**Hand-over after the customer visit: left-hand force-feedback glove**

The customer runs virtual-reality training rooms for plant operators. It owns the gloves, lends them to a new trainee each session, and pays for every repair. Trainees now see a valve or a tool but don't feel it. We need a wireless force-feedback glove for the left hand, 1,500 a year.

**What the trainee should feel**
- Up to 20 N against closing, adjustable, on the thumb, index, middle and ring finger. The little finger can go without.
- No more than 1 N of drag at a fingertip while the hand is empty.
- Pressure in the palm, up to 20 N, for two seconds at a time.
- Light taps at the thumb, index finger and palm.
- A free hand again whenever power or the radio link fails.

**Fit and wear**
- One size, for hands 180 to 215 mm round and wrists 160 to 195 mm round.
- Up to 400 g without the tracker.
- Any rigid housing worn on the hand at most 35 mm thick, since trainees reach between pipes in a mock-up.
- Three hours' use per charge, drawing 4 W on average.
- Indoors, 15 to 30 °C, sweaty hands.

**Must mate with**
- The customer's position tracker, 170 g, on two M3 screws. Its bracket can be drilled to suit us.
- USB-C charging leads, with plug bodies up to 12.35 x 6.5 mm.

**Upkeep**
- Whatever touches skin comes off for washing without tools, within five minutes.
- The customer's technician replaces worn parts at a bench with a small screwdriver.

**Price**
Factory cost up to 600 euros a glove, without tooling.

**Our side**
We mould plastics, machine small metal parts and assemble electronics. We can't knit. Mould money is tight, so every side slide has to earn its place.

## Design

**What 20 N at a fingertip asks for**

1. **Cords, with the machinery on the back of the hand.** Rigid links along each finger would need joints that match every wearer's. Cords over the finger's back follow any hand and leave the weight near the wrist. Two 0.5 mm braided polyethylene cords serve each of the four digits. A fist draws 79 mm from the index finger's spool. At a cord radius of 8 mm, 20 N needs 0.16 N m.

2. **Brakes, not motors, on the digits.** The trainee supplies the movement, so the glove only has to resist it. A small 150:1 gear motor gives 0.06 N m here, little more than a third of the need, and an empty hand would have to drag its gears. Four larger motors would also load the 600 euro cost. An electromagnetic friction brake acts straight on each spool and runs free without current.

3. **The brake.** A 22 mm steel cup holds a coil of 280 turns of 0.224 mm wire, which draws a floating steel disc onto its rim. At 0.35 A the pull is estimated at 53 N: 53 N x 0.3 x 10.35 mm = 0.16 N m. Pulsing the current grades the force. Three 2 mm lugs on the spool drive the disc.

4. **The gap is set by machined metal.** A 5.6 mm brass bush stands in the cup's 4 mm well and carries the spool above the 1.4 mm disc: 5.6 - 4 - 1.4 = 0.2 mm. No moulded size enters. A coil spring lifts the disc with 1.75 N, against an estimated 1.55 N of leftover magnetism.

**Four brakes and a cell on an 85 mm hand**

5. **Three in a row, the thumb's in a wing.** The three braked fingers and their brakes share a 23 mm pitch. Four in a row would span 3 x 23 + 22 = 91 mm, wider than the hand. The hub therefore folds down by 55° behind the thumb, and the fourth brake serves the thumb from there.

6. **The cell lies beside the brakes.** Brake and spool are 16 mm high. An 18.6 mm cell on top, with a 1.6 mm floor and 1.8 mm cover, would make 38 mm. Laid across the wrist end, it keeps the hub at 31.3 mm.

7. **Spools also measure.** A magnet in each lid faces an angle sensor. The index cord turns its spool 79 / (2π x 8) = 1.6 times, so the firmware counts turns. Two unbraked spools read index knuckle and thumb spread. All six spools are alike and share one mould.

**Keeping the pull off the knit**

8. **Fingertips.** An anchor sewn to knit alone would tip and stretch it. Each anchor's base is sewn through to a TPU thimble inside the tip, which bears on the finger's end and pad.

9. **Back of the hand.** The digits pull the hub forward with at most 4 x 20 = 80 N. Two lugs on a nylon mount plate take this, and polyester webbing leads it to the wrist strap: 80 N / (20 x 1 mm) = 4 MPa.

10. **Washing.** A thumb tab frees the hub from its lugs. Seven guides and four anchors slide off eleven identical sewn bases. The way on is the way the cords pull, so work only seats them harder.

**Pressing the palm**

11. **Here a motor is needed**, because a brake can't press. A gear motor turns a 3 mm radius drum: 0.06 N m / 3 mm = 20 N. Its rated 0.04 N m gives 13 N. A bearing in the shell, at the drum's outer end, shares the cord's side pull with the gearbox.

12. **The strap hangs from an arm** between thumb and index finger. The arm's sleeve stands over a post screwed to the cover, so most of the strap's tilting load goes to the cover, not into the thin floor. At the strap's far end a webbing tail doubles back through a wire ring onto hook tape, which sets the length for each hand; the drum's cord lifts this ring.

**Each axis, need against capacity**

- Four braked spools: 0.16 N m needed, 0.16 given. If one lug carries it all, 23 N x 0.75 mm / 0.785 mm³ = 22 MPa in acetal, which yields at about 65. The cord pulls 1.35 mm above the spool's bearing on the axle, so the lid's journal in the frame shares the load; the mean pressure on the axle is at most 20 N / (3 x 4.5 mm) = 1.5 MPa.
- Two sensing spools: only their return springs' 0.3 to 0.48 N.
- Strap drum: 0.06 N m needed, 0.06 given for two seconds in twenty, 0.053 from a nearly empty cell.

**Power and leads**

13. **Cell and boards.** A protected 3.6 V, 3,400 mAh cell feeds a main board over the spools, a sensor board in the wing, and a board with USB-C, charger and button. Brakes and motor share a switched rail that the button or a watchdog opens.

14. **Leads** to the thumb and index vibrators run inside the knit beside the joints, where bending asks for little slack. They unplug under the hub.

**Making, at 1,500 a year**

- Shells, rim, arm, anchors, caps: moulded PC-ABS, with draft. The rim's eight holes lie across the mould's draw and are drilled afterwards, which saves slides; the rim keeps one slide, for the thumb's cord outlet, and the lower shell one, for the socket. Guides and anchors need slides for their bell-mouthed bores, bobbins and drum for their grooves, lead boots and palm strap for the holes across their draw.
- Spools, lids, guides, drum: moulded acetal, since they slide or are rubbed.
- Mount plate and bases: PA6, for latches that flex. Frames, bobbins and strap clamp: glass-filled PA6, for stiffness.
- Thimbles, palm strap, button, plugs, boots: TPU. Light pipe: clear, blue-tinted PC.
- Cups: free-cutting steel, turned and milled, rim and core ground, then nickel-plated. Discs: stamped and ground. Axles: cut, ground and slotted. Bushes: turned brass.
- Brake springs: coiled stainless wire. Return springs: bent stainless strip. Boards: FR4, lacquered once soldered, with sockets, switch and USB port masked. Foam pads, webbing and wrist strap: cut to shape.
- Bought: knitted liner, cell, gear motor, vibrators, magnets, ceramic eyelets, cord beads, screws.

**Assembly**

1. Fit strap and arm, motor and drum, and lead boots to the lower shell.
2. Screw in the brakes; add spools, unwound return springs and lids.
3. Lay in the cell. Fit port board, frames and the other boards.
4. Set on the rim with its eyelets, then the button; close the cover with six screws from below, and sew on the palm strap's tail.
5. Sew thimbles, bases, mount plate and wrist strap to the liner, and the webbing to plate and wrist strap.
6. Slide on hub and blocks. Draw off 126 mm of spare cord, which winds each spring, and knot each cord behind its bead; hitch the thumb-spread cord to the ball of the thumb, and the drum's cord to the strap's ring.
7. Bond the tip vibrators and snap on the caps.

For a new cord, the technician takes the hub off the glove, undoes cover, board and frame, lifts the spool's lid, and knots the new ends behind their beads.

**Check against the brief**

- 20 N on four digits: reached by calculation at a friction coefficient of 0.3, to be tested. At worst, a nearly empty cell leaves 2.7 V for a 45 °C coil of 6.7 ohm: 2.7 / 6.7 = 0.40 A, where 0.35 are needed. 350 turns of 0.2 mm wire would give only 18.4 N there. From 30 °C, full force warms a coil by 4 K a minute, so after 3.75 minutes it is at 45 °C and the controller eases off; how long trainees brace has to be worked out.
- Drag up to 1 N: each return spring gives at most 0.48 N, and index finger and thumb have two each, the second only on the finger's first bone and on the ball of the thumb; cord friction to be tested.
- Palm, 20 N for two seconds: the cord's pull reaches 20 N at the motor's peak of 0.6 A, but a nearly empty cell drives only 2.7 V / (3.3 + 1.8) ohm = 0.53 A, for 18 N. The 1.8 ohm series resistor must shrink to 1.2 ohm, and the controller must pulse a fuller cell's current down to 0.6 A; the force felt in the palm is to be tested.
- Taps: vibrators at thumb, index finger and palm; to be tested.
- Free hand without power: to be tested for the digits, where the springs' 0.2 N margin over magnetism is thin; missed for the palm strap, which has to be pulled open by hand. A clutch that opens without current must go between gear motor and drum; its size has to be worked out, and so has room for it, since the two now nearly fill the hub from the rim to the knuckle spool. Release on a lost link: to be tested.
- Housing up to 35 mm: missed. The hub itself is 31.3 mm thick, but pad, mount plate and the webbing under it put its top 36.8 mm above the glove. Cover and rim must come down together by 2 mm, to 34.8 mm; under a lower cover alone, the rim's rear edge would still stand at 35.7 mm. At the crown 8 mm are free above the main board, less the height of its parts, but the larger cell wants some of them too, so both have to be worked out together.
- Up to 400 g: the pieces come to an estimated 371 g, and leads, cords and the boards' parts add to that; to be weighed. Steel cups and discs are nearly 80 g of it. The larger cell adds some 22 g, about 70 instead of 48, which leaves 7 g for all these and the clutch. That is too little: where to save weight has to be worked out.
- Three hours: 3.6 V x 3.4 Ah / 4 W = 3.06 h from a new cell drained fully; missed once it ages. A 5 Ah cell of size 21700 must replace it: 4.5 h new, 3.6 h at 80%; room for it without a thicker hub, and a longer charging timer, have to be worked out. It is 3 mm thicker, and the main board now lies only 0.5 mm above the cell.
- Wrists: the 258 mm band leaves about 50 mm of overlap at 195 mm, and needs 42 to cover its hook tab. Wrist and hand fit to be tested.
- Tracker: two M3 inserts in the cover, but they follow its arch and lean about 25° apart, so a flat, drilled bracket won't fit. They must be set parallel, on level seats; hard swings to be tested.
- USB-C: the window is 12.6 mm wide at its top and widens downward, so it clears the plug's upper corners by only about 0.2 mm a side; whether that covers the tolerances of rim, shell and board has to be worked out.
- Washing in five minutes: to be tested.
- Bench repair with a screwdriver: the cords are knotted behind beads, since crimped sleeves would ask for special pliers. Each knot, some 1.5 mm thick, bears 20 / 2 = 10 N on a 0.6 mm bore; its hold is to be tested. The vibrators are bonded and soldered, so they come as spares ready wired, in an anchor or in a strap on its arm, and are plugged in. A new anchor also needs its lead drawn through the glove and its two cords knotted again; for a new strap, the hub is opened and the drum's cord hitched to the strap's ring.
- Cost: not costed; parts and labour have to be added up against the 600 euros before release. Brakes instead of motors, shared spools and bases, a bought liner and drilled holes serve it.

Weak spots still open: middle and ring fingertips meet the palm strap before a full fist, so its path must be changed, the hub has no seals against sweat, and closed brakes disturb the compass, which is read only while they are off. Against the sweat, boards and cell contacts are coated with lacquer, which makes board repairs slower; the brakes' friction faces still need a guard.

The model below doesn't have the clutch, the larger cell, the lower hub, the parallel tracker inserts, the smaller resistor, the strap's new path and the brakes' guard yet, nor the weight saved for them. Until all of this is in it and tested, we won't release the glove.

design.py (build123d, millimetres) builds the pieces and their assembly, and ends with product, the parts list, where each made piece names the folder of its shop programs. Part 1 of 3:

FILE: design.py
"""Wireless force-feedback glove, left hand: a hub with four braked cord spools on a textile glove."""

import math
from functools import cache
from itertools import accumulate
from statistics import mean

from build123d import *


# The hand's frame: x to the thumb side, y along the fingers, z = 0 under the hub.
RAISED = 30
DRAFT, SHUT_OFF = 1, 3.5  # of walls, and of windows where a mould's halves shut on each other

# ---- Hub, outside
ARCH = [(-62, 14), (-38, 26), (-20, 30), (0, 31.3), (20, 29.7), (36, 25.7), (49, 20), (60, 11), (72, -4.5), (85, -25), (96, -46)]  # x, z
CROWN_Y, CROWN_R = 42, 520  # the top's curve from wrist to knuckles
FOLD_X, WING_ANGLE, WING_L, TIP_RISE = 35, 55, 42, 21  # the floor turns down behind the thumb, and up again, so that the wing tapers to its tip
WING = Location((FOLD_X, 0, 0), (0, WING_ANGLE, 0))
COVER_WALL, RIM_WALL, FLOOR = 1.8, 1.8, 1.6
SEAM, REVEAL, LEDGE, LEDGE_T, COVE = 0.15, 0.45, 1.5, 1.3, 1
RIM_TILT = (-9.5, -30, 0)  # its walls lean toward the thumb, between the top's direction and the wing's
RIM_AXES = Plane(Rot(*RIM_TILT).inverse())
RIM_PULL = RIM_AXES.z_dir
# The cover's edge: way along the arch and y; then the rim there: its land's width and rise, its bevel's width and drop,
# its wall's lean toward +x and flare.
OUTLINE = [
    (-20, 7, 1.6, 0, 4.6, 3.4, 30, 4.5), (0, 7.5, 1.3, -0.2, 4.2, 3.2, 30, 3.5), (25, 9, 1.3, -0.2, 4.0, 3.0, 30, 3.5),
    (46, 10, 1.3, -0.2, 3.6, 2.6, 30, 4), (65, 11, 1.3, -0.2, 2.8, 2.0, 30, 3), (84, 12.2, 1.2, -0.1, 2.1, 1.3, 30, 1.2),
    (96, 13.9, 1.3, -0.1, 2.0, 1.0, 30, 1.2), (101.5, 19, 1.6, 0, 2.4, 1.0, 30, 1.2), (102.3, 26, 1.8, 0, 2.7, 1.0, 30, 1.2),
    (98.5, 30.7, 1.9, -0.1, 3.8, 1.5, 30, 2), (88, 31.7, 1.7, -0.2, 5.2, 2.2, 28, 4), (77, 32.3, 1.4, -0.2, 5.8, 2.6, 26, 5.5),
    (66, 33.8, 1.3, -0.2, 6.6, 3.0, 24, 6), (54.5, 38.7, 1.3, -0.2, 7.6, 3.2, 20, 4.5), (46.5, 46.2, 1.3, -0.2, 9.0, 3.4, 16, 3),
    (41, 56, 1.3, -0.2, 9.8, 3.6, 13, 2), (37.8, 70, 1.3, -0.2, 10.2, 3.8, 10, 1.2), (36.6, 86, 1.6, -0.2, 10.0, 3.8, 8, 1.2),
    (34.5, 95.8, 2.8, -0.2, 8.6, 3.0, 12, 1.2), (26.5, 100, 4.0, -0.1, 6.2, 1.8, 18, 2), (8, 99, 3.8, 0.1, 5.0, 1.2, 26, 1.8),
    (-14, 97, 3.5, 0.3, 4.6, 0.9, 30, 1.2), (-31.5, 94.5, 3.4, 0.8, 4.5, 0.2, 30, 1.2), (-39.5, 84.5, 3.2, 1.3, 4.3, -0.7, 30, 1.2),
    (-37.5, 65, 3.2, 1.4, 4.3, -0.8, 30, 1.2), (-34, 44, 3.2, 1.3, 4.3, -0.7, 30, 1.5),
    (-33.5, 22, 3.0, 1.0, 4.1, -0.3, 30, 2), (-31, 10.5, 2.4, 0.6, 4.2, 1.4, 30, 3.5),  # the rear corner on the little-finger side
]
PLUGS, PLUG_D, PLUG_T, INSERT_D = [(25.5, 88), (-29.5, 85)], 11.5, 1, 4  # on the arch
PLUG_STEM, PLUG_RIBS, PLUG_L, NAIL_GAP = 2.3, 3.1, 3.2, 0.4
LIGHT, LIGHT_D = (14, 14.5), 3.4  # on the arch
LIGHT_COLLAR = (5, 2.1)  # across, and below the top
OUTLET_AT, OUTLET = (34.4, 42.1, 16.2), (13, 7, 6)  # in the wing: middle of its mouth; wide, high, long
OUTLET_CORNER, OUTLET_EDGE, OUTLET_WALL = 2.4, 1.3, 1.4

# ---- Cord channels; heights above the hub's underside
CUP_D, CUP_H, CUP_BORE, CORE_D, CUP_FLOOR = 22, 10, 19.4, 11, 2
CORE_GAP, WELL_D, WELL_DEPTH = 0.06, 7.4, 4  # rim and core are ground in one holding, which keeps the gap to +-0.005
LEAD_SLOT, LEAD_SLOT_DEPTH, KEY_D, KEY_R = 3, 6, 2, 7.3
CUP_TOP = FLOOR + CUP_H
BOBBIN_WALL, BOBBIN_H, BOBBIN_BORE, BOBBIN_D = 0.8, 7.7, CORE_D + 0.2, 19.2
DISC_GAP, DISC_T, DISC_BORE = 0.2, 1.4, 5.9
HUB_D, HUB_Z = 4.8, 9.6  # the spool's hub, and its foot
BUSH_D, BUSH_BORE, BUSH_FOOT, BUSH_Z = 5.7, HUB_D - 0.1, 0.6, CUP_TOP - WELL_DEPTH
RELEASE_D, RELEASE_WIRE, RELEASE_COILS, RELEASE_FREE, RELEASE_L = 6.9, 0.5, 3, 5.9, WELL_DEPTH + DISC_GAP - BUSH_FOOT
LUGS, LUG_D, LUG_HOLE, LUG_R = 3, 2, 2.3, 7
AXLE_D, AXLE_SEAT, AXLE_Z, AXLE_L, AXLE_SLOT, SLOT_DEPTH = 3, 2.97, 4.5, 12.15, 0.4, 2.6
CORD_D, CORD_R = 0.5, 8
SPOOL_Z = CUP_TOP + DISC_GAP + DISC_T
FLANGE_D, FLANGE_T, DRUM_H, DRUM_BORE = 19, 0.9, 2.7, 13.5
LID_Z = SPOOL_Z + FLANGE_T + DRUM_H
CORD_Z = LID_Z - DRUM_H / 2
LID_T, JOURNAL_D, JOURNAL_H, TENON, SLIT = 0.8, 6.2, 2.2, 3, 1
MAGNET_D, MAGNET_H, MAGNET_Z = 3, 1, LID_Z + 0.85
STRIP_T, STRIP_W, SPIRAL_R, SPIRAL_STEP, HALF_TURNS, HOOK_R = 0.1, 2.4, 2.5, 0.22, 18, 0.5
SPRING_START, SPRING_LEG, SPRING_HOOK, SPRING_PRELOAD = -1.3, 3.1, 2.4, 900
CATCH_T = 0.9  # the end of the drum's wall, which the spring hooks round
CATCH_X = SPRING_START + SPRING_LEG + HOOK_R + HALF_TURNS * SPIRAL_STEP + STRIP_T + CATCH_T / 2
FRAME_Z, FRAME_T = LID_Z + LID_T + 0.3, 1.4
BOARD_Z, BOARD_T = 20.4, 1

# ---- Hub, inside; x and y
BRAKES = {"index": (23, 68), "middle": (0, 68), "ring": (-23, 68)}
SENSING = {"knuckle": (3.5, 45), "spread": (23.5, 45)}
THUMB_BRAKE = (18, 26)  # in the wing
FRAME_POSTS, WING_POSTS = [(-14, 34), (13.5, 33.5), (14.2, 81.5), (-10.5, 81.5)], [(3, 26), (30, 18.3)]
COVER_POSTS, WING_COVER_POST, POST_TOP = [(-27, 34), (31, 33.5), (12.5, 93.5), (-7, 92)], (36, 25), 17.5
BOSS_D, PILOT_D, CLEAR_D, HEAD_WELL = 4.5, 1.7, 2.4, 4.6  # for 2.2 thread-forming screws
SADDLE, SPREAD_HITCH = Location((33.6, 51.3, 0), (0, 0, 75)), (44, 51, -16.7)  # the spread cord turns down over it, to the ball of the thumb
LEAD_HOLES = {"index": Location((32.5, 58.5, 0), (0, 0, 90)), "thumb": WING * Location((9, 14, 0), (0, 0, 90))}  # with the way that each boot points
LEAD_SIDE = {"index": 1, "thumb": -1}  # of the digit, for its vibrator's lead
CELL_D, CELL_L, CELL_X, CELL_Y, CELL_RIBS = 18.6, 69, -2.5, 19.5, (-28, 29)
CELL_PAD, CELL_PAD_D, CELL_SUNK, BUTTRESS = 1.5, 12, 0.3, 5.5
MOTOR_AT, MOTOR_L, GEARBOX_L, ENCODER_BOARD = (-33, 47, 7.6), 24, 9, (12, 13, 1)
DRUM_R, DRUM_FLANGE, DRUM_L, DRUM_AT, DRUM_JOURNAL, SHAFT_L = 3, 9.5, 5.2, 2.9, 5, 10
DRUM_EYES, DEAD_TURNS = [(3.2, -1.2), (3.2, 1.2)], 3
THERMISTOR, THERMISTOR_AT = (3.5, 2, 1.4), (-13.5, 45)  # on the motor's can
MAIN_BOARD = [(-26, 11.5), (27, 11.5), (27, 77), (19, 80), (17.5, 85), (-16, 85), (-19, 77), (-26, 75), (-26, 40), (-23, 37.5),
              (-23, 30.5), (-26, 28)]
THUMB_BOARD = [(-0.2, 15), (33.2, 15), (33.2, 21.4), (24, 21.4), (22.5, 31.5), (-0.2, 31.5)]
PORT_BOARD = [(-44.4, 63), (-36, 63), (-36, 81), (-15, 81), (-15, 100.3), (-33, 100.3), (-41, 97), (-44.4, 91)]
PORT_POSTS, PORT_Z = [(-39.5, 75.5), (-36.5, 93.5)], 6.1
SOCKETS = {  # of the main board, with their nets from pin 1 on
    "J1": ("CELL", "NTC", "GND"), "J2": ("CHARGE", "GND", "SCL", "SDA", "CHARGING", "FAULT", "PLUGGED", "NTC", "BUTTON"),
    "J3": ("+3V3", "GND", "ANGLE_THUMB"), "J4": ("STRAP_A", "STRAP_B", "+3V3", "ENC_A", "ENC_B", "GND", "HEAT_MOTOR"),
    **{f"J{n}": (f"FEED_{name}", f"COIL_{name}", f"HEAT_{name}", "GND") for n, name in enumerate(("INDEX", "MIDDLE", "RING", "THUMB"), 5)},
    "J9": ("BUZZ_INDEX", "BUZZ_COMMON"), "J10": ("BUZZ_THUMB", "BUZZ_COMMON"), "J11": ("BUZZ_PALM1", "BUZZ_COMMON", "BUZZ_PALM2", "BUZZ_COMMON"),
}
USB_Y, USB_Z, USB_WINDOW, USB_FLARE = 84.5, PORT_Z + BOARD_T + 1.6, (12.6, 7), 14.5  # clear for a USB-C plug
USB_HOLE, PORT_WALL, PORT_BAY = (9.4, 3.7, 0.5), 0.9, (18.6, 15)  # round the socket; the bay behind the rim's notch, wide and high
BUTTON_Y, BUTTON_Z, BUTTON_D, BUTTON_TRAVEL, BUTTON_NUB, BUTTON_BEAD = 68, PORT_Z + BOARD_T + 0.9, 5, 0.8, 0.2, 2.7

# ---- The hub's mount on the glove
MOUNT_Y, MOUNT_PLATE, MOUNT_WINDOW, PAD, PAD_R = 55, (54, 70, 1.5), (20, 28), (58, 72, 3), 10
MOUNT_LUGS, LUG_W, LUG_SHANK, LUG_LIP, LIP_T, CATCH_PLAY = (33, 83), 14, 2, 2.5, 1.6, 0.15  # y of the faces that bear
PLINTHS = [y - MOUNT_Y + (LUG_SHANK - LUG_LIP) / 2 for y in MOUNT_LUGS]
PLINTH, PLINTH_R, PLINTH_SLOPE, PAD_GAP = (20, 10, 2), 2, 10, 1  # round each lug and its window; the pad keeps so far off
TAB_X, TAB_W, TAB_END, TAB_R, TOOTH_Y, TOOTH_W, TOOTH_CATCH = -19, 16, -2, 7, 6.1, 6, 1.5  # the latch, behind the hub's rear edge
LEAF_T, LEAF_ROOT, LEAF_END = 3, 34, 44  # its leaf is so thick, and tapers into the plate between these
TIE_Y, TIE_SLOPE, TIE_SEAMS = (-23, 40), 32, (23, 27, 38.5)  # the wrist tie's ends, and its rows of stitches in the plate
STITCH_D, STITCH_PITCH, MOUNT_SEAMS = 1, 4, 34

# ---- Palm strap, in its own upright plane
STRAP_PLANE = Location((43, 91, 0), (0, 0, 28))
ARM_W, ARM_IN, ARM_OUT, ARM_TOP, ARM_END, ARM_EDGE, ARM_WALL = 21.5, -17, 19.4, 9.6, -16.5, 3.5, 1.6
ARM_BOSS, ARM_SLEEVE, ARM_SCREW_Z, ARM_FLARE, ARM_LEAD_Y = -13.5, 10, -6.8, 27.5, 7
COVER_POSTS.append(tuple((STRAP_PLANE * Pos(ARM_BOSS, 0)).position)[:2])  # this one carries the arm
ARM_BACK = [  # its two raised edges: x, z, slope and radius; and how deep the back is dished between them
    *((x, ARM_TOP, 0, ARM_EDGE, 0) for x in range(ARM_IN - 4, -8, 4)), (-5.3, ARM_TOP - 0.05, 2, ARM_EDGE, 0.1),
    (-1.6, 9.3, 8, 3.3, 1.5), (2.2, 8.6, 13, 3, 2.2), (6, 7.5, 20, 3, 2.2), (9.7, 5.8, 30, 3, 2.2), (13, 3.4, 42, 3, 2.2), (15.7, 0.4, 54, 3.2, 2),
    (17.6, -2.9, 66, 3.8, 1.3), (18.7, -6.3, 77, 4.6, 0.4), (19.1, -9.7, 85, 5.3, 0), (19.3, -13.1, 87, 5.5, 0), (ARM_OUT, ARM_END, 90, 5.5, 0),
]
ARM_MOUTH = Plane(Location((0, 0, -12), (-14, 0, 0)))  # arm and strap meet on this slant
STRAP_T, STRAP_W, BAND_T = 2.5, 20, 3.5  # thick at its screw; wide and thick under the palm
BOOT_TOP, BOOT_GAP, BOOT_W, BOOT_R, BOOT_EDGE, BOOT_WALL, BOOT_FLOOR = -6, 0.3, 22, 22, 5.5, 2.2, -32  # the strap swells to the arm's section
STRAP_NEAR, STRAP_BEND, STRAP_LOW, STRAP_END = (8.5, -1.5), 12, -41.5, -76  # its inner face: top, bend, under the palm, and far end
STRAP_SCREW, STRAP_UNDER = Location((STRAP_NEAR[0], 0, ARM_SCREW_Z), (0, -90, 0)), STRAP_LOW - BAND_T
CLAMP, CLAMP_PITCH, CLAMP_SLEEVE, CLAMP_SQUEEZE = (6.5, 16.5, 1.5), 9, 4.2, 0.3  # high, wide, thick
STRAP_SCREWS = [STRAP_SCREW * Pos(0, k * CLAMP_PITCH / 2) for k in (-1, 1)]
CUSHION, PALM_VIBRATORS, GROOVE = (-48, 36, 18), [(-40, -39), (-56, -39.6)], 2.4  # its middle, length and width; x and top of each
VIBRATOR_D, VIBRATOR_H = 10, 4

# ---- Loop-faced webbing, which doubles back through a wire ring onto a tab of hook tape
WEB_W, WEB_T, RING_WIRE, HOOK_TAB, HOOK_TAB_R = 20, 1, 2, (20, 20, 2), 2
TAIL_START, TAIL_R, TAIL_TURN, TAIL_BACK, TAIL_TAB, RING_H, RING_LEAN = -8, 17, -82.5, 46, -65, 9, 10  # the palm strap's
RING_PLACE = Location((TAIL_TURN - TAIL_R - WEB_T - RING_WIRE / 2, 0, STRAP_UNDER + TAIL_R + WEB_T), (0, RING_LEAN - 90, 0))

# ---- Wrist band
BAND_Y, BAND_CLOTH, HEM, HEM_FURROW = (-33, 10), 1.5, 3.5, (0.3, 0.3)  # its edges and thickness; its topstitching, and the scored line for it
BAND_END, FLAP_END = 58, 100  # its inner end and its flap go so many degrees past the back of the wrist
FLAP_R, FLAP_APEX = 250, 100  # the flap narrows along an arc

# ---- Finger blocks
BLOCK_W, BLOCK_H, GUIDE_L, ANCHOR_L, BLOCK_R, NOSE_R = 14, 11, 18, 21, 1.8, 4.5
BLOCK_WALL, BLOCK_FLOOR, BLOCK_LIP, CAP_T = 1.5, 3.2, 1.05, 1.4
BORE_D, BORE_X, BORE_Z, BELL_R = 1.2, 3.5, 8, 1.7  # so high that the cords clear a bent joint
STOP_D, STOP_L, STOP_BORE = 2.5, 2.5, 0.6  # the bead that a cord is knotted behind
LEAD_D, LEAD_WAY, LEAD_Y = 1.3, 1.7, -7  # a vibrator's lead comes up through an anchor's floor here
GROMMET_D, GROMMET_BEAD, GROMMET_BORE, RELIEF_D, RELIEF_L = 2.5, 3.1, 1.3, 3, 7  # the boot's stub and its tail
PRONG_X, PRONG_W, BEAD, BEAD_Z, PRONG_TIP, PRY_NOTCH = {GUIDE_L: 2, ANCHOR_L: 1.25}, 1, 0.45, 4.55, 3.7, (1, 4)  # the caps' legs
WAY_W, WAY_H, FOOT_T = 8.9, 2.2, 1  # the channel under a block, and its feet
RAIL_L, RAIL_X, RAIL_T, RAIL_STOP, KEEL, DETENT, TONGUE = 10, 3.2, 1.1, 1.5, 2, 0.55, (2.2, -5, 4)  # the tongue's width, root and end
BASE_W, BASE_L, BASE_T, SADDLE_R, BASE_SEAMS, BASE_STITCHES = 11.4, 17.6, 1.5, 19, 15.2, (-4.3, -2.2, 2.2, 4.3)

# ---- Glove
CLOTH, BACK_FULL, HOOP_POINTS, HOOP_STEP = 0.9, 2.6, 20, 1.4  # the knit's thickness; a digit's back is fuller than an ellipse
TUCK_L, TUCK_T, TUCK_DIP = 7, 0.5, 2.6  # what the knit gives over a bent joint
PALM = [  # y, x from and to, z from and to, fullness
    (-32, -30, 31, -47.6, -11.5, 2.4), (-19, -30, 31, -47.6, -11.5, 2.4), (-6, -30, 31, -47.6, -11.5, 2.4), (9, -30.1, 31, -47.5, -11.4, 2.4),
    (20, -33, 32, -46.4, -9, 2.6), (31, -38, 34, -44.2, -6, 2.9), (45, -42, 36, -41, -5.2, 3.1), (62, -46, 36.5, -38.5, -4.6, 3.2),
    (78, -48, 37, -37, -4.7, 3.2), (87, -47.5, 37, -34.5, -5.2, 3.1), (93, -44, 35, -29.5, -7.5, 2.9), (95.4, -36, 28, -20, -13, 2.6),
]
THUMB_HOLE_AT, THUMB_HOLE = (25, 55, -23.5), (20, 9.5)  # in the side of the hand, within the ball; half its length and height
WEBS, CROTCH_H, CROTCH_ROOT = {("index", "middle"): 22, ("middle", "ring"): 21, ("ring", "little"): 16}, 13, 16  # how far past the knuckles
# The thumb's ball, up to its seam, and the web before it: y along the first bone, half thickness, height over the bone; the far side in the hand
BALL = [(-58, 6, 4.5, (12, 21, -32)), (-47, 11, 8.7, (8, 32, -31)), (-34, 13.6, 9.6, (9, 44, -29.5)), (-19, 14.2, 10, (13, 56, -27)),
        (-4, 14.2, 11.4, (20, 67, -22))]
THUMB_WEB = [(3, 13.8, 11.1, (25, 82, -20)), (9, 13.2, 11.1, (33, 93, -21)), (14, 12, 11.1, (44.5, 88, -26.6)), (19, 10.6, 11.2, (54, 84.2, -33))]
# Digits: knuckle; turn about z; roll about its own axis; bend of each joint as worn; sleeves
DIGITS = {
    "index": ((28, 96, -14.2), 0, -3, (-3, 15, 2), "finger"),
    "middle": ((5, 106, -12.7), -1, -6, (-11, 24, 0), "finger"),
    "ring": ((-18, 101, -13.2), -1, -8, (-5, 17, 1), "finger"),
    "little": ((-39, 96, -17), 2, -8, (4, 18, 6), "little"),
    "thumb": ((54.1, 62, -30.2), -30, 70, (6, -29.5), "thumb"),
}
THUMB_CANT = -10  # its last bone is also turned aside
# Bones: length to the next joint (the last: to its round end), and the height of the knit over the root and over the end
SLEEVES = {
    "finger": [(45, 10.8, 10), (28, 10.3, 9.6), (22.5, 9.9, 9.25)],
    "little": [(36, 9.8, 9.3), (21, 9.5, 8.8), (16, 9, 8.3)],
    "thumb": [(31, 11, 11.3), (27.5, 11.2, 10)],
}
# The knit along each bone: y, half width, and depth under the bone
FLESH = {
    "finger": [[(0, 11, 12), (9, 11, 12.4), (18, 10.5, 11.3), (28, 9.7, 8.8), (37, 9, 6.9)], [(0, 8.9, 6), (9, 8.8, 6.6), (19, 8.8, 6.9)],
               [(0, 9.1, 6.6), (7, 9.7, 8.9), (13, 9.5, 9.5), (18, 9.4, 9.4)]],
    "little": [[(0, 9.8, 10.4), (9, 9.8, 10.6), (19, 9.3, 9), (28, 8.7, 7.4)], [(0, 8.6, 6.3), (7, 8.4, 6.9), (14, 8.3, 6.9)],
               [(0, 8.3, 6.2), (6, 8.5, 7.6), (11, 8.5, 8.3)]],
    "thumb": [[(25, 9.9, 7.4)], [(0, 10, 7), (8, 10.8, 8.8), (15, 10.55, 10), (21, 10.25, 10.25)]],
}
RIDGE = [(-24, 0.62), (-12, 0.88)]  # from the back of the hand to a knuckle: y, and share of the knuckle's size
NOSE = [(0, 1), (0.33, 0.96), (0.62, 0.83), (0.84, 0.62), (0.96, 0.36), (1, 0.12)]  # a digit's end: way and size, as shares of its radius
# Folds of the knit: bone; middle; turn and tilt; height, half width and reach
FOLDS = {
    "finger": [(1, (2, -3.6, 8), (-8, 10), 0.8, 1.7, 13), (1, (-1, 0, 9), (6, 0), 0.6, 1.4, 11), (1, (10, 7, 0), (0, 38), 0.7, 2, 8),
               (1, (-10, 9, 0), (0, -30), 0.6, 2, 8), (2, (0, -3, 8), (5, 0), 0.8, 1.8, 12), (2, (9, -1, -2), (0, 25), -0.5, 1.8, 8)],
    "little": [(1, (0, -3, 8), (8, 10), 0.8, 1.7, 11), (1, (0, 1.5, 8), (-6, 0), 0.6, 1.6, 10), (2, (0, -2, 8), (5, 0), 0.6, 1.8, 10)],
    "thumb": [(0, (-7, -16.5, 6), (0, 0), -4, 7.5, 13),  # where the hub's wing lies on the ball
              (1, (-9, -3.5, 4), (0, -12), 0.7, 1.8, 11), (1, (-9, 1.5, 4), (0, -5), -0.5, 1.8, 9), (1, (9, -2.5, 3), (0, -15), 0.6, 1.8, 10)],
}
WELT_AT, WELT_H, WELT_W = 2.2, 0.9, 1.6  # a ridge on each side of the thumb's seam
THIMBLE_T, THIMBLE_SLANT, THIMBLE_BEHIND = 0.8, 28, 9.5  # its mouth leans so, from so far behind the anchor's middle
BUTTONHOLE, BUTTONHOLES = (8, 2), {"index": (32, 87, -6.5), "thumb": (38, 43, -14.5)}  # long and wide; for the leads
BLOCKS_AT = {"finger": (31.5, 12, 12.5), "little": (), "thumb": (13.5, 19.5)}
BASE_TURNS = {"finger": (0, 180), "thumb": (180,)}  # under the guides: the cords push a digit's last one toward the tip, so its stops stand in front
RANGES = {"finger": (90, 100, 70), "little": (90, 100, 70), "thumb": (55, 85)}
SPREAD, SPREAD_AT, SPREAD_SKEW = 60, (25, 56, -27), 20  # the thumb swings down about a line near the ball's axis
CORD_TRAVEL = {"index": 79, "middle": 70, "ring": 72, "thumb": 46, "knuckle": 36, "spread": 17.5, "strap": 16.5}  # to a fist; a spool holds 108

CUFF_EDGE = Vector(0, BAND_Y[0], PALM[0][3] - BAND_CLOTH)
WORN = Location((0, 0, -CUFF_EDGE.rotate(Axis.X, RAISED).Z), (RAISED, 0, 0))


# ---------------------------------------------------------------- shared shapes
def point(place, *p):
    """A point of a placed piece."""
    return (place * Pos(*p)).position


def heading(place, *d):
    """A direction of a placed piece."""
    return point(place, *d) - place.position


def turned(*profile):
    """A round body about z from (radius, z) corners."""
    return Solid.revolve(Face(Wire.make_polygon([(r, 0, z) for r, z in profile])), 360, Axis.Z)


def pin(d, tip, root, draft=DRAFT):
    """A round boss or core pin on the z axis: d across at its tip, growing toward its root."""
    return turned((0, tip), (d / 2, tip), (d / 2 + abs(root - tip) * math.tan(math.radians(draft)), root), (0, root))


def rib(x, y, tip, root, draft=DRAFT):
    """A rib or blade on the z axis: x by y at its tip, growing toward its root."""
    grow = 2 * abs(root - tip) * math.tan(math.radians(draft))
    return Solid.make_loft([Wire.make_rect(x, y, Plane.XY.offset(tip)), Wire.make_rect(x + grow, y + grow, Plane.XY.offset(root))], True)


def bore(d, start, end, sunk=0):
    """A drilled hole down the z axis, countersunk to a diameter if one is given."""
    mouth = [(sunk / 2, start), (d / 2, start - (sunk - d) / 2)] if sunk else [(d / 2, start)]
    return turned((0, start), *mouth, (d / 2, end), (0, end - 0.3 * d))


def drilled(moulding, holes):
    """A moulding with the holes that lie across its mould's way: each a place and the sizes of its bore."""
    with BuildPart() as piece:
        add(moulding)
        add([place * bore(*sizes) for place, *sizes in holes], mode=Mode.SUBTRACT)
    return piece.part


def prism(width, *side):
    """A body of one section, from its (y, z) corners, so wide about x = 0."""
    return Solid.extrude(Face(Wire.make_polygon([(-width / 2, y, z) for y, z in side])), (width, 0, 0))


# ---------------------------------------------------------------- the hub's form
@cache
def arch():
    return Edge.make_spline([Vector(x, CROWN_Y, z) for x, z in ARCH])


CROWN_AXIS = Axis((0, CROWN_Y, -CROWN_R), (1, 0, 0))


def on_top(way, y):
    """The plane that touches the hub's top, so far along the arch from x = 0."""
    share = arch().param_at_point((0, CROWN_Y, dict(ARCH)[0])) + way / arch().length
    p, along = arch().position_at(share), arch().tangent_at(share)
    swing = math.asin((y - CROWN_Y) / (p.Z + CROWN_R))
    swung = lambda v: v.rotate(Axis.X, -math.degrees(swing))
    return Plane((p.X, y, (p.Z + CROWN_R) * math.cos(swing) - CROWN_R), swung(along), swung(Vector(-along.Z, 0, along.X)))


@cache
def under_top(depth):
    """All that lies deeper than this under the hub's top."""
    shares = [k / 30 for k in range(31)]
    line = [arch().position_at(s) + arch().tangent_at(s).rotate(Axis.Y, 90) * depth for s in shares]
    corners = [line[-1], Vector(line[-1].X, CROWN_Y, -80 + depth), Vector(line[0].X, CROWN_Y, -80 + depth), line[0]]
    section = Wire([Edge.make_spline(line), *Wire.make_polygon(corners, close=False).edges()])
    return Solid.make_loft([section.rotate(CROWN_AXIS, turn) for turn in range(-9, 7, 3)])


@cache
def under_floor(height):
    """All that lies lower than this above the hub's underside, in the main body and in the wing."""
    fold = FOLD_X + height * math.tan(math.radians(WING_ANGLE / 2))
    toe = point(WING, WING_L - height * math.tan(math.radians((WING_ANGLE + TIP_RISE) / 2)), 0, height)
    side = [(-90, height), (fold, height), (toe.X, toe.Z), (120, toe.Z + (120 - toe.X) * math.tan(math.radians(TIP_RISE))), (120, -120), (-90, -120)]
    return Solid.extrude(Face(Wire.make_polygon([(x, -30, z) for x, z in side])), (0, 170, 0))


@cache
def rails():
    """Closed curves round the hub, one for each corner of the rim's section and of its neighbours' edges."""
    rows, marks = OUTLINE + OUTLINE[:1], [0]
    for a, b in zip(rows, rows[1:]):
        marks.append(marks[-1] + math.dist(a[:2], b[:2]))
    plan = Edge.make_spline([Vector(*r[:2]) for r in OUTLINE], periodic=True, parameters=marks).geom_adaptor()
    halfway = lambda k: [sum(w * OUTLINE[(k + i) % len(OUTLINE)][n] for i, w in ((-1, -1), (0, 9), (1, 9), (2, -1))) / 16 for n in range(2, 8)]
    sizes = [s for k, row in enumerate(OUTLINE) for s in (row[2:], halfway(k))]
    steps = [a + (b - a) * k / 2 for a, b in zip(marks, marks[1:]) for k in range(2)]
    corners = []
    for t, (land, rise, wide, drop, lean, flare) in zip(steps, sizes):
        top = on_top(*plan.Value(t).Coord()[:2])
        along = (top.x_dir * plan.DN(t, 1).X() + top.y_dir * plan.DN(t, 1).Y()).normalized()
        out = along.cross(top.z_dir)
        at = lambda o, deep: top.origin + out * o - top.z_dir * deep
        up = Vector(math.tan(math.radians(lean)), RIM_PULL.Y / RIM_PULL.Z, 1).normalized()
        side = along.cross(up).normalized()
        down = (side * math.tan(math.radians(flare)) - up) * 44
        shoulder = at(wide, drop)
        inside = shoulder - side * RIM_WALL + down.normalized() * max(1.4, 2.4 - drop)
        under_ledge = at(-LEDGE, COVER_WALL) - RIM_PULL * LEDGE_T / RIM_PULL.dot(top.z_dir)
        to_wall, to_roof = down.normalized() * COVE, (under_ledge - inside).normalized() * COVE
        corners.append({
            "seam": at(REVEAL, 0), "land": at(land, -rise), "shoulder": shoulder, "foot": shoulder + down, "inner foot": inside + down,
            "cove foot": inside + to_wall, "cove": inside + (to_wall + to_roof) * 0.27, "cove top": inside + to_roof,
            "clear shoulder": inside - side * SEAM, "clear foot": inside - side * SEAM + down, "under ledge": under_ledge,
            "ledge": at(-LEDGE, COVER_WALL), "seat": at(SEAM - 0.5, COVER_WALL),
            "over edge": at(0.5, -COVER_WALL), "under edge": at(-1, 2 * COVER_WALL), "beside edge": at(1.5, COVER_WALL),
            "sole top": shoulder - side * 0.3, "sole": shoulder - side * 0.3 + down, "beside sole": shoulder + side * 0.7 + down / 2,
            "mid ledge": at(-0.4, COVER_WALL + 0.2), "mid shoulder": (shoulder + inside) / 2, "mid foot": (shoulder + inside) / 2 + down,
        })
    return {name: Edge.make_spline([c[name] for c in corners], periodic=True, parameters=steps + marks[-1:]) for name in corners[0]}


def band(*names):
    """One face through two rails, or a round one through three."""
    curves = [rails()[name] for name in names]
    return Face.make_surface_from_curves(*curves) if len(curves) == 2 else Shell.make_loft([Wire([curve]) for curve in curves]).face()


def ring(*names):
    """The solid ring that these rails bound; the cove is the middle of a rounded corner."""
    loop = [*names, names[0]]
    corners = [k for k, name in enumerate(loop) if name != "cove"]
    return Solid(Shell([band(*loop[a:b + 1]) for a, b in zip(corners, corners[1:])])).fix()


def island(shape):
    """What a ring has cut out of a wider plate."""
    return min(shape.solids(), key=lambda s: s.bounding_box(optimal=False).diagonal)


@cache
def rim_body():
    body = ring("seam", "land", "shoulder", "foot", "inner foot", "cove foot", "cove", "cove top", "under ledge", "ledge", "seat")
    return (body - under_floor(FLOOR)).solid()


def cover_body():
    return island(under_top(0) - under_top(COVER_WALL) - ring("over edge", "under edge", "beside edge"))


def floor_body():
    return island(under_floor(FLOOR) - under_floor(0) - ring("sole top", "sole", "beside sole"))


# ---------------------------------------------------------------- where things sit in the hub
CHANNELS = {**{name: Pos(*at) for name, at in BRAKES.items()}, "thumb": WING * Pos(*THUMB_BRAKE), **{name: Pos(*at) for name, at in SENSING.items()}}
LEADS_TOWARD = {"index": -15, "middle": 220, "ring": 235, "thumb": 130}  # the way each cup's lead slot faces
CUPS = {name: CHANNELS[name] * Rot(0, 0, turn) for name, turn in LEADS_TOWARD.items()}
FRAME_SCREWS = [Pos(*at) for at in FRAME_POSTS] + [WING * Pos(*at) for at in WING_POSTS]
COVER_SCREWS = [Pos(*at) for at in COVER_POSTS] + [WING * Pos(*WING_COVER_POST, FRAME_Z + FRAME_T - POST_TOP)]
FLOOR_SCREWS = FRAME_SCREWS[-2:]
UPSIDE_DOWN = Rot(180, 0, 0)
OUTLET_PLACE = Location(Plane(point(WING, *OUTLET_AT), RIM_AXES.y_dir.cross(heading(WING, 0, 0, 1)), RIM_AXES.y_dir))
CELL_PLACE = Location((CELL_X, CELL_Y, FLOOR - CELL_SUNK + CELL_D / 2), (0, 90, 0))
MOTOR_PLACE = Location(Plane(MOTOR_AT, (0, 1, 0), (-1, 0, 0)))
EYELET_D, EYELET_L, EYELET_LIP, EYELET_Z = 2.4, 2.6, 0.4, 10
EYELET_X = {"index": 21, "middle": 4, "ring": -17}
FLOOR_EYES = {"spread": Pos(33.3, 54.4) * UPSIDE_DOWN, "strap": Pos(MOTOR_AT[0] - DRUM_AT - DRUM_L / 2, MOTOR_AT[1] - DRUM_R) * UPSIDE_DOWN}


def on_wall(*through, toward):
    """The place on the rim's outside where a line from within leaves it; z points out."""
    line = Axis(through, toward)
    crossings = [face.find_intersection_points(line)[-1] for face in rim_body().faces_intersected_by_axis(line)]
    p, normal = max(crossings, key=lambda crossing: crossing[0].dot(line.direction))
    return Location(Plane(p, z_dir=normal))


@cache
def ports():
    """Where the cords pass the rim."""
    front = lambda x: on_wall(x, 90, EYELET_Z, toward=(0, 1, 0))
    cords = {f"{name} {k}": front(x + k * BORE_X) for name, x in EYELET_X.items() for k in (-1, 1)}
    return {**cords, "knuckle": front(EYELET_X["index"])}


@cache
def button_place():
    return Location(on_wall(-30, BUTTON_Y, BUTTON_Z, toward=(-1, 0, 0)).position, (0, -90, 0))


def usb_notch(less=0):
    return Pos(PORT_BOARD[0][0] - 12, USB_Y) * rib(28, USB_WINDOW[0] - 2 * less, USB_Z + USB_WINDOW[1] / 2 - less, 0, USB_FLARE)


def outlet_form(start, end):
    """The section of the thumb's cord outlet, which grows toward its mouth."""
    less = -start * math.tan(math.radians(DRAFT))
    with BuildPart() as form:
        with BuildSketch(Plane.XY.offset(start)):
            RectangleRounded(OUTLET[0] - 2 * less, OUTLET[1] - 2 * less, OUTLET_CORNER - less)
        extrude(amount=end - start, taper=-DRAFT)
    return form.part


def rim_windows():
    """Notches for the USB plug and the strap arm, and the window for the thumb's cord outlet."""
    shoulder = ARM_W / 2 - ARM_EDGE * (1 - math.tan(math.radians(45 - ARM_FLARE / 2)))
    with BuildPart() as arm:
        with BuildSketch(Plane.YZ.offset(ARM_IN + 3)) as notch:
            Polygon((-ARM_W / 2, ARM_TOP), (-ARM_W / 2, ARM_TOP - 70), (shoulder + 70 * math.tan(math.radians(ARM_FLARE)), ARM_TOP - 70),
                    (shoulder, ARM_TOP), align=None)
            fillet(notch.vertices().group_by(Axis.Y)[-1], ARM_EDGE)
        extrude(amount=25, taper=-0.6)
    return usb_notch(), STRAP_PLANE * arm.part, OUTLET_PLACE * outlet_form(-OUTLET[2] - 2, 90)


def cover_post(depth=0):
    """A hollow post of the lower shell that takes a screw's head; with depth, its skin is left off."""
    return pin(HEAD_WELL + 2.2 - 2 * depth, POST_TOP - depth, 0)


def frame_post(depth=0):
    return pin(BOSS_D - 2 * depth, FRAME_Z - 12 * depth, 0)


def pedestal(depth=0):
    """It carries the axle of a spool that has no brake."""
    return pin(6.4 - 2 * depth, HUB_Z - 10 * depth, 0)


def head_well():
    return pin(HEAD_WELL, POST_TOP - FLOOR, -1) + pin(CLEAR_D, POST_TOP + 1, 0, 0)


def post_core():
    return pin(2.6, FRAME_Z - 7.2, -1, 0.7)


def countersunk(place):
    """A hole from under the floor, for ISO 7046 M2 and ISO 7050 ST2.2."""
    return place * UPSIDE_DOWN, CLEAR_D, 0, -FLOOR - 1, 4


# ---------------------------------------------------------------- the hub's shells
def rim_moulding():
    with BuildPart() as rim:
        add(rim_body())
        add(rim_windows(), mode=Mode.SUBTRACT)
    return rim.part


def rim_holes():
    return [*((place, EYELET_D + 0.1, 1, -3.5) for place in ports().values()), (button_place(), BUTTON_D, 3, -6)]


def make_rim():
    return drilled(rim_moulding(), rim_holes())


def cover_moulding():
    body, skin, seats, r = cover_body(), under_top(COVER_WALL / 2), [Location(on_top(*at)) for at in PLUGS], PLUG_D / 2
    foot = COVER_SCREWS[-1] * Pos(0, 0, POST_TOP)
    gusset = Pos(foot.position.X + 8.5, foot.position.Y) * rib(20, 3.7, foot.position.Z - 4, 10,
                                                               0.6) & foot * Solid.make_box(40, 10, 20, Plane((-37.5, -5, 0)))
    with BuildPart() as cover:
        with Locations(*COVER_POSTS):
            add(pin(BOSS_D, POST_TOP, 34))
        add(gusset)
        with Locations(*[(x, CELL_Y) for x in CELL_RIBS]):
            add(rib(1, 3.6, 18.4, 34, 0.6))
        with Locations(CELL_PLACE):
            Cylinder(CELL_D / 2, CELL_L, mode=Mode.SUBTRACT)
        with Locations(*seats):
            add(turned((0, 1), (r + 2.2, 1), (r + 0.5, -2.5), (4.6, -2.5), (3.2, -PLUG_T - 5.2), (0, -PLUG_T - 5.2)))
        add(skin, mode=Mode.INTERSECT)
        with Locations(*COVER_POSTS):
            add(pin(PILOT_D - 0.2, 34, POST_TOP, 0.5), mode=Mode.SUBTRACT)
        add(body)
        with Locations(*seats):
            add(turned((0, 2), (r + 1.1, 2), (r + 0.1, -PLUG_T), (0, -PLUG_T)), mode=Mode.SUBTRACT)
        with Locations(*[point(seat, 0, 0, -PLUG_T - 2.6) for seat in seats]):
            add(pin(2.2, 4, -4), mode=Mode.SUBTRACT)
        with Locations(on_top(*LIGHT).origin):
            Cylinder(LIGHT_D / 2 + 0.05, 6, mode=Mode.SUBTRACT)
    return cover.part


def cover_holes():
    """For the M3 heat-set inserts of the tracker mounts, and for the screw in the wing."""
    return [*((Location(on_top(*at)), INSERT_D, 0, -8) for at in PLUGS), (COVER_SCREWS[-1] * UPSIDE_DOWN, PILOT_D, -POST_TOP, -POST_TOP - 5.1)]


def make_cover():
    return drilled(cover_moulding(), cover_holes())


def buttress():
    """It backs a wall at the cell's end, toward +x."""
    top, foot = Plane((0.3, 0, 12.5)), Plane((0.75 * BUTTRESS, 0, -5))
    return Solid.make_loft([Wire.make_rect(1, 1, top), Wire.make_rect(1.5 * BUTTRESS, 1.4, foot)], True) & rib(2 * BUTTRESS, 4, 14, -6, 0.5)


def usb_hole():
    with BuildPart() as hole:
        with BuildSketch(Plane.YZ.offset(PORT_BOARD[0][0])), Locations((USB_Y, USB_Z)):
            RectangleRounded(*USB_HOLE)
        extrude(amount=-30, taper=-0.6)
    return hole.part


def port_wall():
    """A bulkhead with two cheeks shuts the hub behind the rim's notch; only the socket's shell passes through it."""
    (width, top), reach = PORT_BAY, 13
    rim, hole = ring("clear shoulder", "clear foot", "foot", "shoulder") - usb_notch(SEAM), usb_hole()
    with BuildPart() as wall:
        with Locations((PORT_BOARD[0][0] - 0.3 - reach / 2, USB_Y)):
            add(rib(reach, width + 2 * PORT_WALL + 0.3, top, 1, 0.6))
            add(Pos(-PORT_WALL - 0.15, 0) * rib(reach, width, 0, top + 1, 0.6), mode=Mode.SUBTRACT)
        add(rim, mode=Mode.SUBTRACT)
        add(hole, mode=Mode.SUBTRACT)
    return wall.solids().sort_by(SortBy.VOLUME)[-1]


def shell_ribs():
    """All that stands on the floor."""
    motor_x, motor_y, motor_z = MOTOR_AT
    peg, wing_peg = Pos(-KEY_R, 0) * pin(KEY_D - 0.15, FLOOR + 1.6, 1), CUPS["thumb"] * Pos(-KEY_R, 0, FLOOR + 0.1)
    upright = Pos(0, 0, -3) * Solid.extrude(wing_peg * Face(Wire.make_circle(KEY_D / 2)), (0, 0, 8))
    with BuildPart() as ribs:
        # cradles for the cell and the motor
        with Locations(*[(x, CELL_Y) for x in (-24, 0, 22)]):
            add(rib(1.1, CELL_D - 1, 6, 1))
        with Locations(*[(motor_x + x, motor_y) for x in (4, 19)]):
            add(rib(1.2, 15, motor_z + 2, 1))
        with Locations((motor_x + 12, motor_y)):
            add(rib(30, 12.04, motor_z - 5, 14, 0.5), mode=Mode.SUBTRACT)
        with Locations(*[(motor_x - 0.7, motor_y + y) for y in (-4.4, 4.4)]):
            add(rib(1.1, 3.4, motor_z, 1))
        with Locations(*[(motor_x + GEARBOX_L + 0.7, motor_y + y) for y in (-6.1, 6.1)]):  # behind the gearbox's corners: the encoder stands free
            add(rib(1.1, 2.4, motor_z - 3.7, 1))
        with Locations((motor_x - SHAFT_L + 0.8, motor_y)):  # the drum's outer bearing, which also keeps it on its shaft
            add(rib(1.2, DRUM_JOURNAL + 4, motor_z - 0.3, 1))
        with Locations(MOTOR_PLACE):
            add(pin(DRUM_JOURNAL + 0.2, DRUM_AT, SHAFT_L + 1, 0), mode=Mode.SUBTRACT)
        with Locations((PORT_BOARD[0][0] - BUTTON_TRAVEL - BUTTON_BEAD - 0.7, BUTTON_Y, BUTTON_Z)):  # it keeps the button from tipping in the slanted rim
            add(rib(1.2, BUTTON_D + 3, -0.3, 1 - BUTTON_Z))
            Cylinder(BUTTON_D / 2, 3, rotation=(0, 90, 180), mode=Mode.SUBTRACT)
        with Locations(*[Pos(CELL_X, CELL_Y) * Rot(0, 0, turn) * Pos(CELL_L / 2 + CELL_PAD + 0.2, 0) for turn in (0, 180)]):
            add([rib(1.1, 10, 13, 1, 0.5), *(Pos(0, y) * buttress() for y in (-2.7, 2.7))])
        add(under_floor(1), mode=Mode.SUBTRACT)
        with Locations(SADDLE):
            add(rib(1.4, 4.2, CORD_Z + 0.5, 1))
            add(rib(4, 1.4, CORD_Z - 1.4, CORD_Z + 1, 10), mode=Mode.SUBTRACT)
        for spots, post in ((COVER_POSTS, cover_post()), (FRAME_POSTS, frame_post()), (SENSING.values(), pedestal()),
                            (PORT_POSTS, pin(BOSS_D, PORT_Z, 1))):
            with Locations(*spots):
                add(post)
        add([*(CUPS[name] * peg for name in BRAKES), CUPS["thumb"] * peg & upright])  # they keep the cups from turning
    return ribs.part


def shell_hollows():
    """All that is sunk into the floor and its posts."""
    through = 2 * FLOOR + 0.2
    with BuildPart() as hollows:
        with Locations(CELL_PLACE):
            Cylinder(CELL_D / 2 + 0.02, CELL_L + 1, rotation=(0, 0, 180))
        with Locations(LEAD_HOLES["index"]):
            Cylinder(GROMMET_D / 2, through)
        with Locations(*FLOOR_EYES.values()):
            Cylinder(EYELET_D / 2 + 0.05, through)
        slot = LUG_SHANK + LUG_LIP + 0.4
        with Locations(*[(0, y + slot / 2) for y in MOUNT_LUGS]):
            Box(LUG_W + 0.4, slot, through)
        with Locations(*COVER_POSTS):
            add(head_well())
        with Locations(*FRAME_POSTS):
            add([pin(PILOT_D, FRAME_Z - 6.1, FRAME_Z, 0.5), post_core()])
        with Locations(*SENSING.values()):
            add([pin(AXLE_D + 0.1, AXLE_Z, CUP_TOP, 0), pin(3.6, AXLE_Z - 1.2, -1)])
        with Locations(*PORT_POSTS):
            add(pin(PILOT_D, -1, PORT_Z, 0.5))
        add([place * bore(*sizes) for place, *sizes in (countersunk(CUPS[name]) for name in BRAKES)])
    return hollows.part


def shell_moulding():
    body, ribs, bulkhead, hollows = floor_body(), shell_ribs(), port_wall(), shell_hollows()
    with BuildPart() as shell:
        add(body)
        add(ribs)
        add(bulkhead)
        add(hollows, mode=Mode.SUBTRACT)
    return shell.part


def wing_holes():
    return [*map(countersunk, (CUPS["thumb"], *FLOOR_SCREWS)), (WING * Pos(*WING_COVER_POST) * UPSIDE_DOWN, 5, 0, -FLOOR - 2),
            (LEAD_HOLES["thumb"] * UPSIDE_DOWN, GROMMET_D, 0, -FLOOR - 1)]


def make_lower_shell():
    return drilled(shell_moulding(), wing_holes())


def make_plug():
    """It closes a tracker mount. Its stem clears the M3 thread and four thin ribs grip it; a nail gets under the head's bevelled edge."""
    r, stem, end = PLUG_D / 2 - NAIL_GAP, PLUG_STEM / 2, -PLUG_T - PLUG_L
    with BuildPart() as plug:
        add([rib(PLUG_RIBS + 1, 0.5, end, -PLUG_T), rib(0.5, PLUG_RIBS + 1, end, -PLUG_T)])
        add(turned((0, 0), (PLUG_RIBS / 2, 0), (PLUG_RIBS / 2, end + 1), (stem - 0.2, end), (0, end)), mode=Mode.INTERSECT)
        add(turned((0, 0), (r - 0.2, 0), (r, -0.2), (r, -PLUG_T / 2), (r - 1.2, -PLUG_T), (stem, -PLUG_T), (stem - 0.05, end), (0, end)))
    return plug.part


def make_light_pipe():
    with BuildPart() as pipe:
        r, depth = LIGHT_COLLAR[0] / 2, LIGHT_COLLAR[1]
        add(turned((0, 0), (LIGHT_D / 2, 0), (LIGHT_D / 2, -depth), (r, -depth), (r, -depth - 1), (1.4, -depth - 1), (1.25, -7), (0, -7)))
    return pipe.part


def make_button():
    """A rubber key: its bead is pushed through the rim, its nub works the switch, and the board's edge takes a hard push."""
    back, r = button_place().position.X - PORT_BOARD[0][0] + BUTTON_TRAVEL, BUTTON_D / 2 - 0.1
    with BuildPart() as button:
        bead = back + BUTTON_BEAD
        add(turned((0, 1.6), (r - 0.5, 1.6), (r - 0.06, 1.1), (r, bead), (r + 0.6, bead), (r + 0.6, bead - 0.4), (r - 0.1, bead - 1), (r - 0.2, back),
                   (0.8, back), (0.7, back - BUTTON_NUB), (0, back - BUTTON_NUB)))
    return button.part

def make_outlet():
    """A low, rounded step on the wing's front wall, which squares the thumb's two eyelets to their cords."""
    form = outlet_form(-OUTLET[2], 0)
    with BuildPart() as outlet:
        add(form)
        fillet(outlet.edges().group_by(Axis.Z)[-1], OUTLET_EDGE)
        with BuildSketch(Plane.XY.offset(-OUTLET[2])):
            RectangleRounded(OUTLET[0] - 2 * OUTLET_WALL, OUTLET[1] - 2 * OUTLET_WALL, OUTLET_CORNER - OUTLET_WALL)
        extrude(amount=OUTLET[2] - RIM_WALL, taper=DRAFT, mode=Mode.SUBTRACT)
        with GridLocations(2 * BORE_X, 0, 2, 1):
            Cylinder(EYELET_D / 2 + 0.05, 6, mode=Mode.SUBTRACT)
    return outlet.part


# ---------------------------------------------------------------- brakes and spools
def make_cup():
    with BuildPart() as cup:
        add(turned((1, FLOOR), (CUP_D / 2, FLOOR), (CUP_D / 2, CUP_TOP), (CUP_BORE / 2, CUP_TOP), (CUP_BORE / 2, FLOOR + CUP_FLOOR),
                   (CORE_D / 2, FLOOR + CUP_FLOOR),
                   (CORE_D / 2, CUP_TOP - CORE_GAP), (WELL_D / 2, CUP_TOP - CORE_GAP), (WELL_D / 2, CUP_TOP - WELL_DEPTH),
                   (AXLE_SEAT / 2, CUP_TOP - WELL_DEPTH),
                   (AXLE_SEAT / 2, AXLE_Z), (1, AXLE_Z)))
        with Locations((CUP_D / 2 - 1, 0, CUP_TOP)):
            Box(4, LEAD_SLOT, 2 * LEAD_SLOT_DEPTH, mode=Mode.SUBTRACT)
        with Locations((-KEY_R, 0, FLOOR)):
            Cylinder(KEY_D / 2, 3 * CUP_FLOOR, mode=Mode.SUBTRACT)
    return cup.part


def make_bobbin():
    with BuildPart() as bobbin:
        with Locations((0, 0, FLOOR + CUP_FLOOR + BOBBIN_H / 2)):
            Cylinder(BOBBIN_D / 2, BOBBIN_H)
            Cylinder(BOBBIN_BORE / 2, BOBBIN_H, mode=Mode.SUBTRACT)
            root, half = BOBBIN_BORE / 2 + BOBBIN_WALL, BOBBIN_H / 2 - BOBBIN_WALL
            add(turned((root, 0.15 - half), (BOBBIN_D / 2, -half), (BOBBIN_D / 2, half), (root, half - 0.15)), mode=Mode.SUBTRACT)
    return bobbin.part


def make_winding():
    """280 turns of 0.224 wire, 6.1 ohm: 0.35 A pulls the disc on with 53 N, which holds 0.16 N m, or 20 N of cord. The controller pulses it
    down to that; at 45 C an empty cell still drives 0.40 A. A thermistor lies under its wrapping."""
    with BuildPart() as winding, Locations((0, 0, FLOOR + CUP_FLOOR + BOBBIN_H / 2)):
        Cylinder(BOBBIN_D / 2 - 0.1, BOBBIN_H - 2 * BOBBIN_WALL - 0.3)
        Cylinder(BOBBIN_BORE / 2 + BOBBIN_WALL, BOBBIN_H, mode=Mode.SUBTRACT)
    return winding.part


def make_bush():
    """It is pressed over the spool's hub up to the flange, and stands in the cup's well. Its length (+-0.02), less the well's depth (+-0.03)
    and the ground disc (+-0.01), sets the brake's gap at 0.14 to 0.26; no moulded size enters."""
    seat, inner, outer, foot = BUSH_Z + BUSH_FOOT, BUSH_BORE / 2, BUSH_D / 2, RELEASE_D / 2
    with BuildPart() as bush:
        add(turned((inner, BUSH_Z), (foot, BUSH_Z), (foot, seat), (outer, seat), (outer, SPOOL_Z), (inner, SPOOL_Z)))
    return bush.part


def make_release_spring():
    """It stands on the bush's foot and turns with it, so it adds no drag. It holds the disc up against the spool with 1.6 N, and lifts it off the rim
    with 1.75 N against at most 1.55 N of remanent pull. Across the widest gap a hot coil on an empty cell still pulls 3 N."""
    with BuildPart() as spring:
        with BuildSketch():
            Circle(RELEASE_D / 2)
            Circle(RELEASE_D / 2 - RELEASE_WIRE, mode=Mode.SUBTRACT)
        extrude(amount=RELEASE_L)
    return spring.part


def make_disc():
    with BuildPart() as disc:
        with BuildSketch():
            Circle(CUP_D / 2)
            Circle(DISC_BORE / 2, mode=Mode.SUBTRACT)
            with PolarLocations(LUG_R, LUGS):
                Circle(LUG_HOLE / 2, mode=Mode.SUBTRACT)
        extrude(amount=DISC_T)
    return disc.part


def make_axle():
    with BuildPart() as axle:
        with BuildSketch(Plane.XY.offset(AXLE_Z)):
            Circle(AXLE_D / 2)
        extrude(amount=AXLE_L)
        chamfer(axle.edges().filter_by(GeomType.CIRCLE), 0.3)
        with Locations((0, 0, AXLE_Z + AXLE_L)):
            Box(2 * AXLE_D, AXLE_SLOT, 2 * SLOT_DEPTH, mode=Mode.SUBTRACT)
    return axle.part


def tenons(play=0):
    """Two arcs of the drum's wall that go on through the lid."""
    with BuildSketch(Plane.XY.offset(LID_Z)) as arcs:
        Circle(CORD_R - CORD_D / 2 + play)
        Circle(DRUM_BORE / 2 - play, mode=Mode.SUBTRACT)
        Rectangle(TENON + 2 * play, FLANGE_D, mode=Mode.INTERSECT)
    return arcs.sketch


def make_spool():
    hub, drum, floor = HUB_D / 2, CORD_R - CORD_D / 2, SPOOL_Z + FLANGE_T
    with BuildPart() as spool:
        add(turned((AXLE_D / 2 + 0.1, HUB_Z), (hub - 0.2, HUB_Z), (hub, HUB_Z + 0.7), (hub, SPOOL_Z), (FLANGE_D / 2, SPOOL_Z), (FLANGE_D / 2, floor),
                   (drum, floor), (drum, LID_Z), (DRUM_BORE / 2, LID_Z), (DRUM_BORE / 2, floor), (AXLE_D / 2 + 0.1, floor)))
        extrude(tenons(), LID_T)
        with BuildSketch(Plane.XY.offset(floor)):
            with Locations((0, -drum)), GridLocations(TENON + SLIT, 0, 2, 1):  # they leave a post for the cord's bight
                Rectangle(SLIT, 4)
            with Locations((CATCH_X, HOOK_R)):  # the spring's hook passes here, and its tail lies on a flat under the cord
                Rectangle(4, SLIT + CATCH_T / 2, align=(Align.CENTER, Align.MIN))
                with Locations((CATCH_T / 2, 0)):
                    Rectangle(2, 2 * SPRING_HOOK, align=(Align.MIN, Align.MAX))
        extrude(amount=DRUM_H, mode=Mode.SUBTRACT)
        with BuildSketch(Plane.XY.offset(floor)), Locations((CATCH_X, HOOK_R - SPRING_HOOK / 2)):
            SlotCenterToCenter(SPRING_HOOK, CATCH_T, rotation=90)
        extrude(amount=DRUM_H)
        with PolarLocations(LUG_R, LUGS):
            add(pin(LUG_D, SPOOL_Z - DISC_T + 0.1, SPOOL_Z, 0))
    return spool.part


def make_lid():
    """It is pushed onto the spool's tenons, and lifted for a new cord; the frame keeps it on. The magnet is pressed past a bead, up to a lip."""
    with BuildPart() as lid:
        seat, lip, journal, top = MAGNET_D / 2 - 0.04, MAGNET_Z + MAGNET_H, JOURNAL_D / 2, LID_Z + JOURNAL_H
        add(turned((seat + 0.1, LID_Z), (FLANGE_D / 2, LID_Z), (FLANGE_D / 2, LID_Z + LID_T), (journal, LID_Z + LID_T), (journal, top - 0.3),
                   (journal - 0.3, top), (seat - 0.3, top), (seat - 0.3, lip), (seat, lip), (seat, MAGNET_Z + 0.15), (seat - 0.11, MAGNET_Z)))
        extrude(tenons(-0.02), LID_T, mode=Mode.SUBTRACT)
    return lid.part


def spiral():
    """The return spring's bends as (degrees, radius), from its leg in the axle to the hook that doubles back round the drum's wall."""
    return [(90, HOOK_R), *((180, SPIRAL_R + k * SPIRAL_STEP) for k in range(HALF_TURNS)), (-180, CATCH_T / 2 + STRIP_T)]


def make_spring():
    """It goes in unwound, so no spool has to be held. Once the hub is shut, 126 of spare cord are drawn out and knotted off, which winds it:
    it then keeps 0.3 to 0.48 N in the cords, at 970 MPa at most."""
    with BuildPart() as spring:
        with BuildLine():
            last = Line((SPRING_START, 0), (SPRING_START + SPRING_LEG, 0))
            for angle, radius in spiral():
                last = JernArc(last @ 1, last % 1, radius, angle)
            Line(last @ 1, last @ 1 + (last % 1) * SPRING_HOOK)
        with BuildSketch(Plane.YZ.offset(SPRING_START)):
            Rectangle(STRIP_T, STRIP_W)
        sweep()
    return spring.part


def frame(spools, posts, ears=()):
    """A plate over the spools, with their upper bearings and the board's standoffs."""
    with BuildPart() as plate:
        with BuildSketch(Plane.XY.offset(FRAME_Z)) as plan:
            with Locations(*spools):
                Circle(6)
            with Locations(*posts, *ears):
                Circle(3.2)
            nodes = [Vector(p) for p in (*spools, *posts, *ears)]
            for a, b in ((a, b) for k, a in enumerate(nodes) for b in nodes[:k] if (a - b).length < 23.5):
                with Locations((a + b) / 2):
                    Rectangle((b - a).length, 4.5, rotation=math.degrees(math.atan2(b.Y - a.Y, b.X - a.X)))
            add([Face(gap) for gap in plan.face().inner_wires() if Face(gap).area < 12])
            with Locations(*spools):
                Circle(JOURNAL_D / 2 + 0.12, mode=Mode.SUBTRACT)
        extrude(amount=FRAME_T)
        with Locations(*posts):
            add(pin(BOSS_D, BOARD_Z, FRAME_Z))
            add(pin(CLEAR_D, BOARD_Z, FRAME_Z, 0), mode=Mode.SUBTRACT)
    return plate.part


def make_frame():
    clamps = [(MOTOR_AT[0] + x, MOTOR_AT[1]) for x in (4, 16)]
    plate = frame([*BRAKES.values(), *SENSING.values()], FRAME_POSTS, clamps)
    with BuildPart() as main:
        add(plate)
        with Locations(*clamps):  # they hold the motor down
            add(rib(1.1, 5, MOTOR_AT[2] + 5, FRAME_Z))
    return main.part


def make_wing_frame():
    """It stands on two legs, and on a tube for the cover's screw."""
    plate, top = frame([THUMB_BRAKE], WING_POSTS, [WING_COVER_POST]), FRAME_Z + FRAME_T
    with BuildPart() as wing:
        add(plate)
        with Locations(*WING_POSTS):
            add(pin(BOSS_D, FLOOR, FRAME_Z))
            add([pin(PILOT_D, FRAME_Z - 6.5, FRAME_Z, 0.5), pin(PILOT_D - 0.1, FRAME_Z - 8, FLOOR, 0.5)], mode=Mode.SUBTRACT)
        with Locations(WING_COVER_POST):
            add(pin(HEAD_WELL + 2.6, FLOOR, top, 0.7))
            add([pin(HEAD_WELL, top - FLOOR, 0, 0.7), pin(CLEAR_D, top, 0, 0)], mode=Mode.SUBTRACT)
    return wing.part


def board(outline, holes):
    with BuildPart() as pcb:
        with BuildSketch() as plan:
            Polygon(*outline, align=None)
            fillet(plan.vertices(), 1)
            with Locations(*holes):
                Circle(CLEAR_D / 2, mode=Mode.SUBTRACT)
        extrude(amount=BOARD_T)
    return pcb.part


def make_main_board():
    return board(MAIN_BOARD, FRAME_POSTS)


def make_thumb_board():
    return board(THUMB_BOARD, WING_POSTS)


def make_port_board():
    return board(PORT_BOARD, PORT_POSTS)
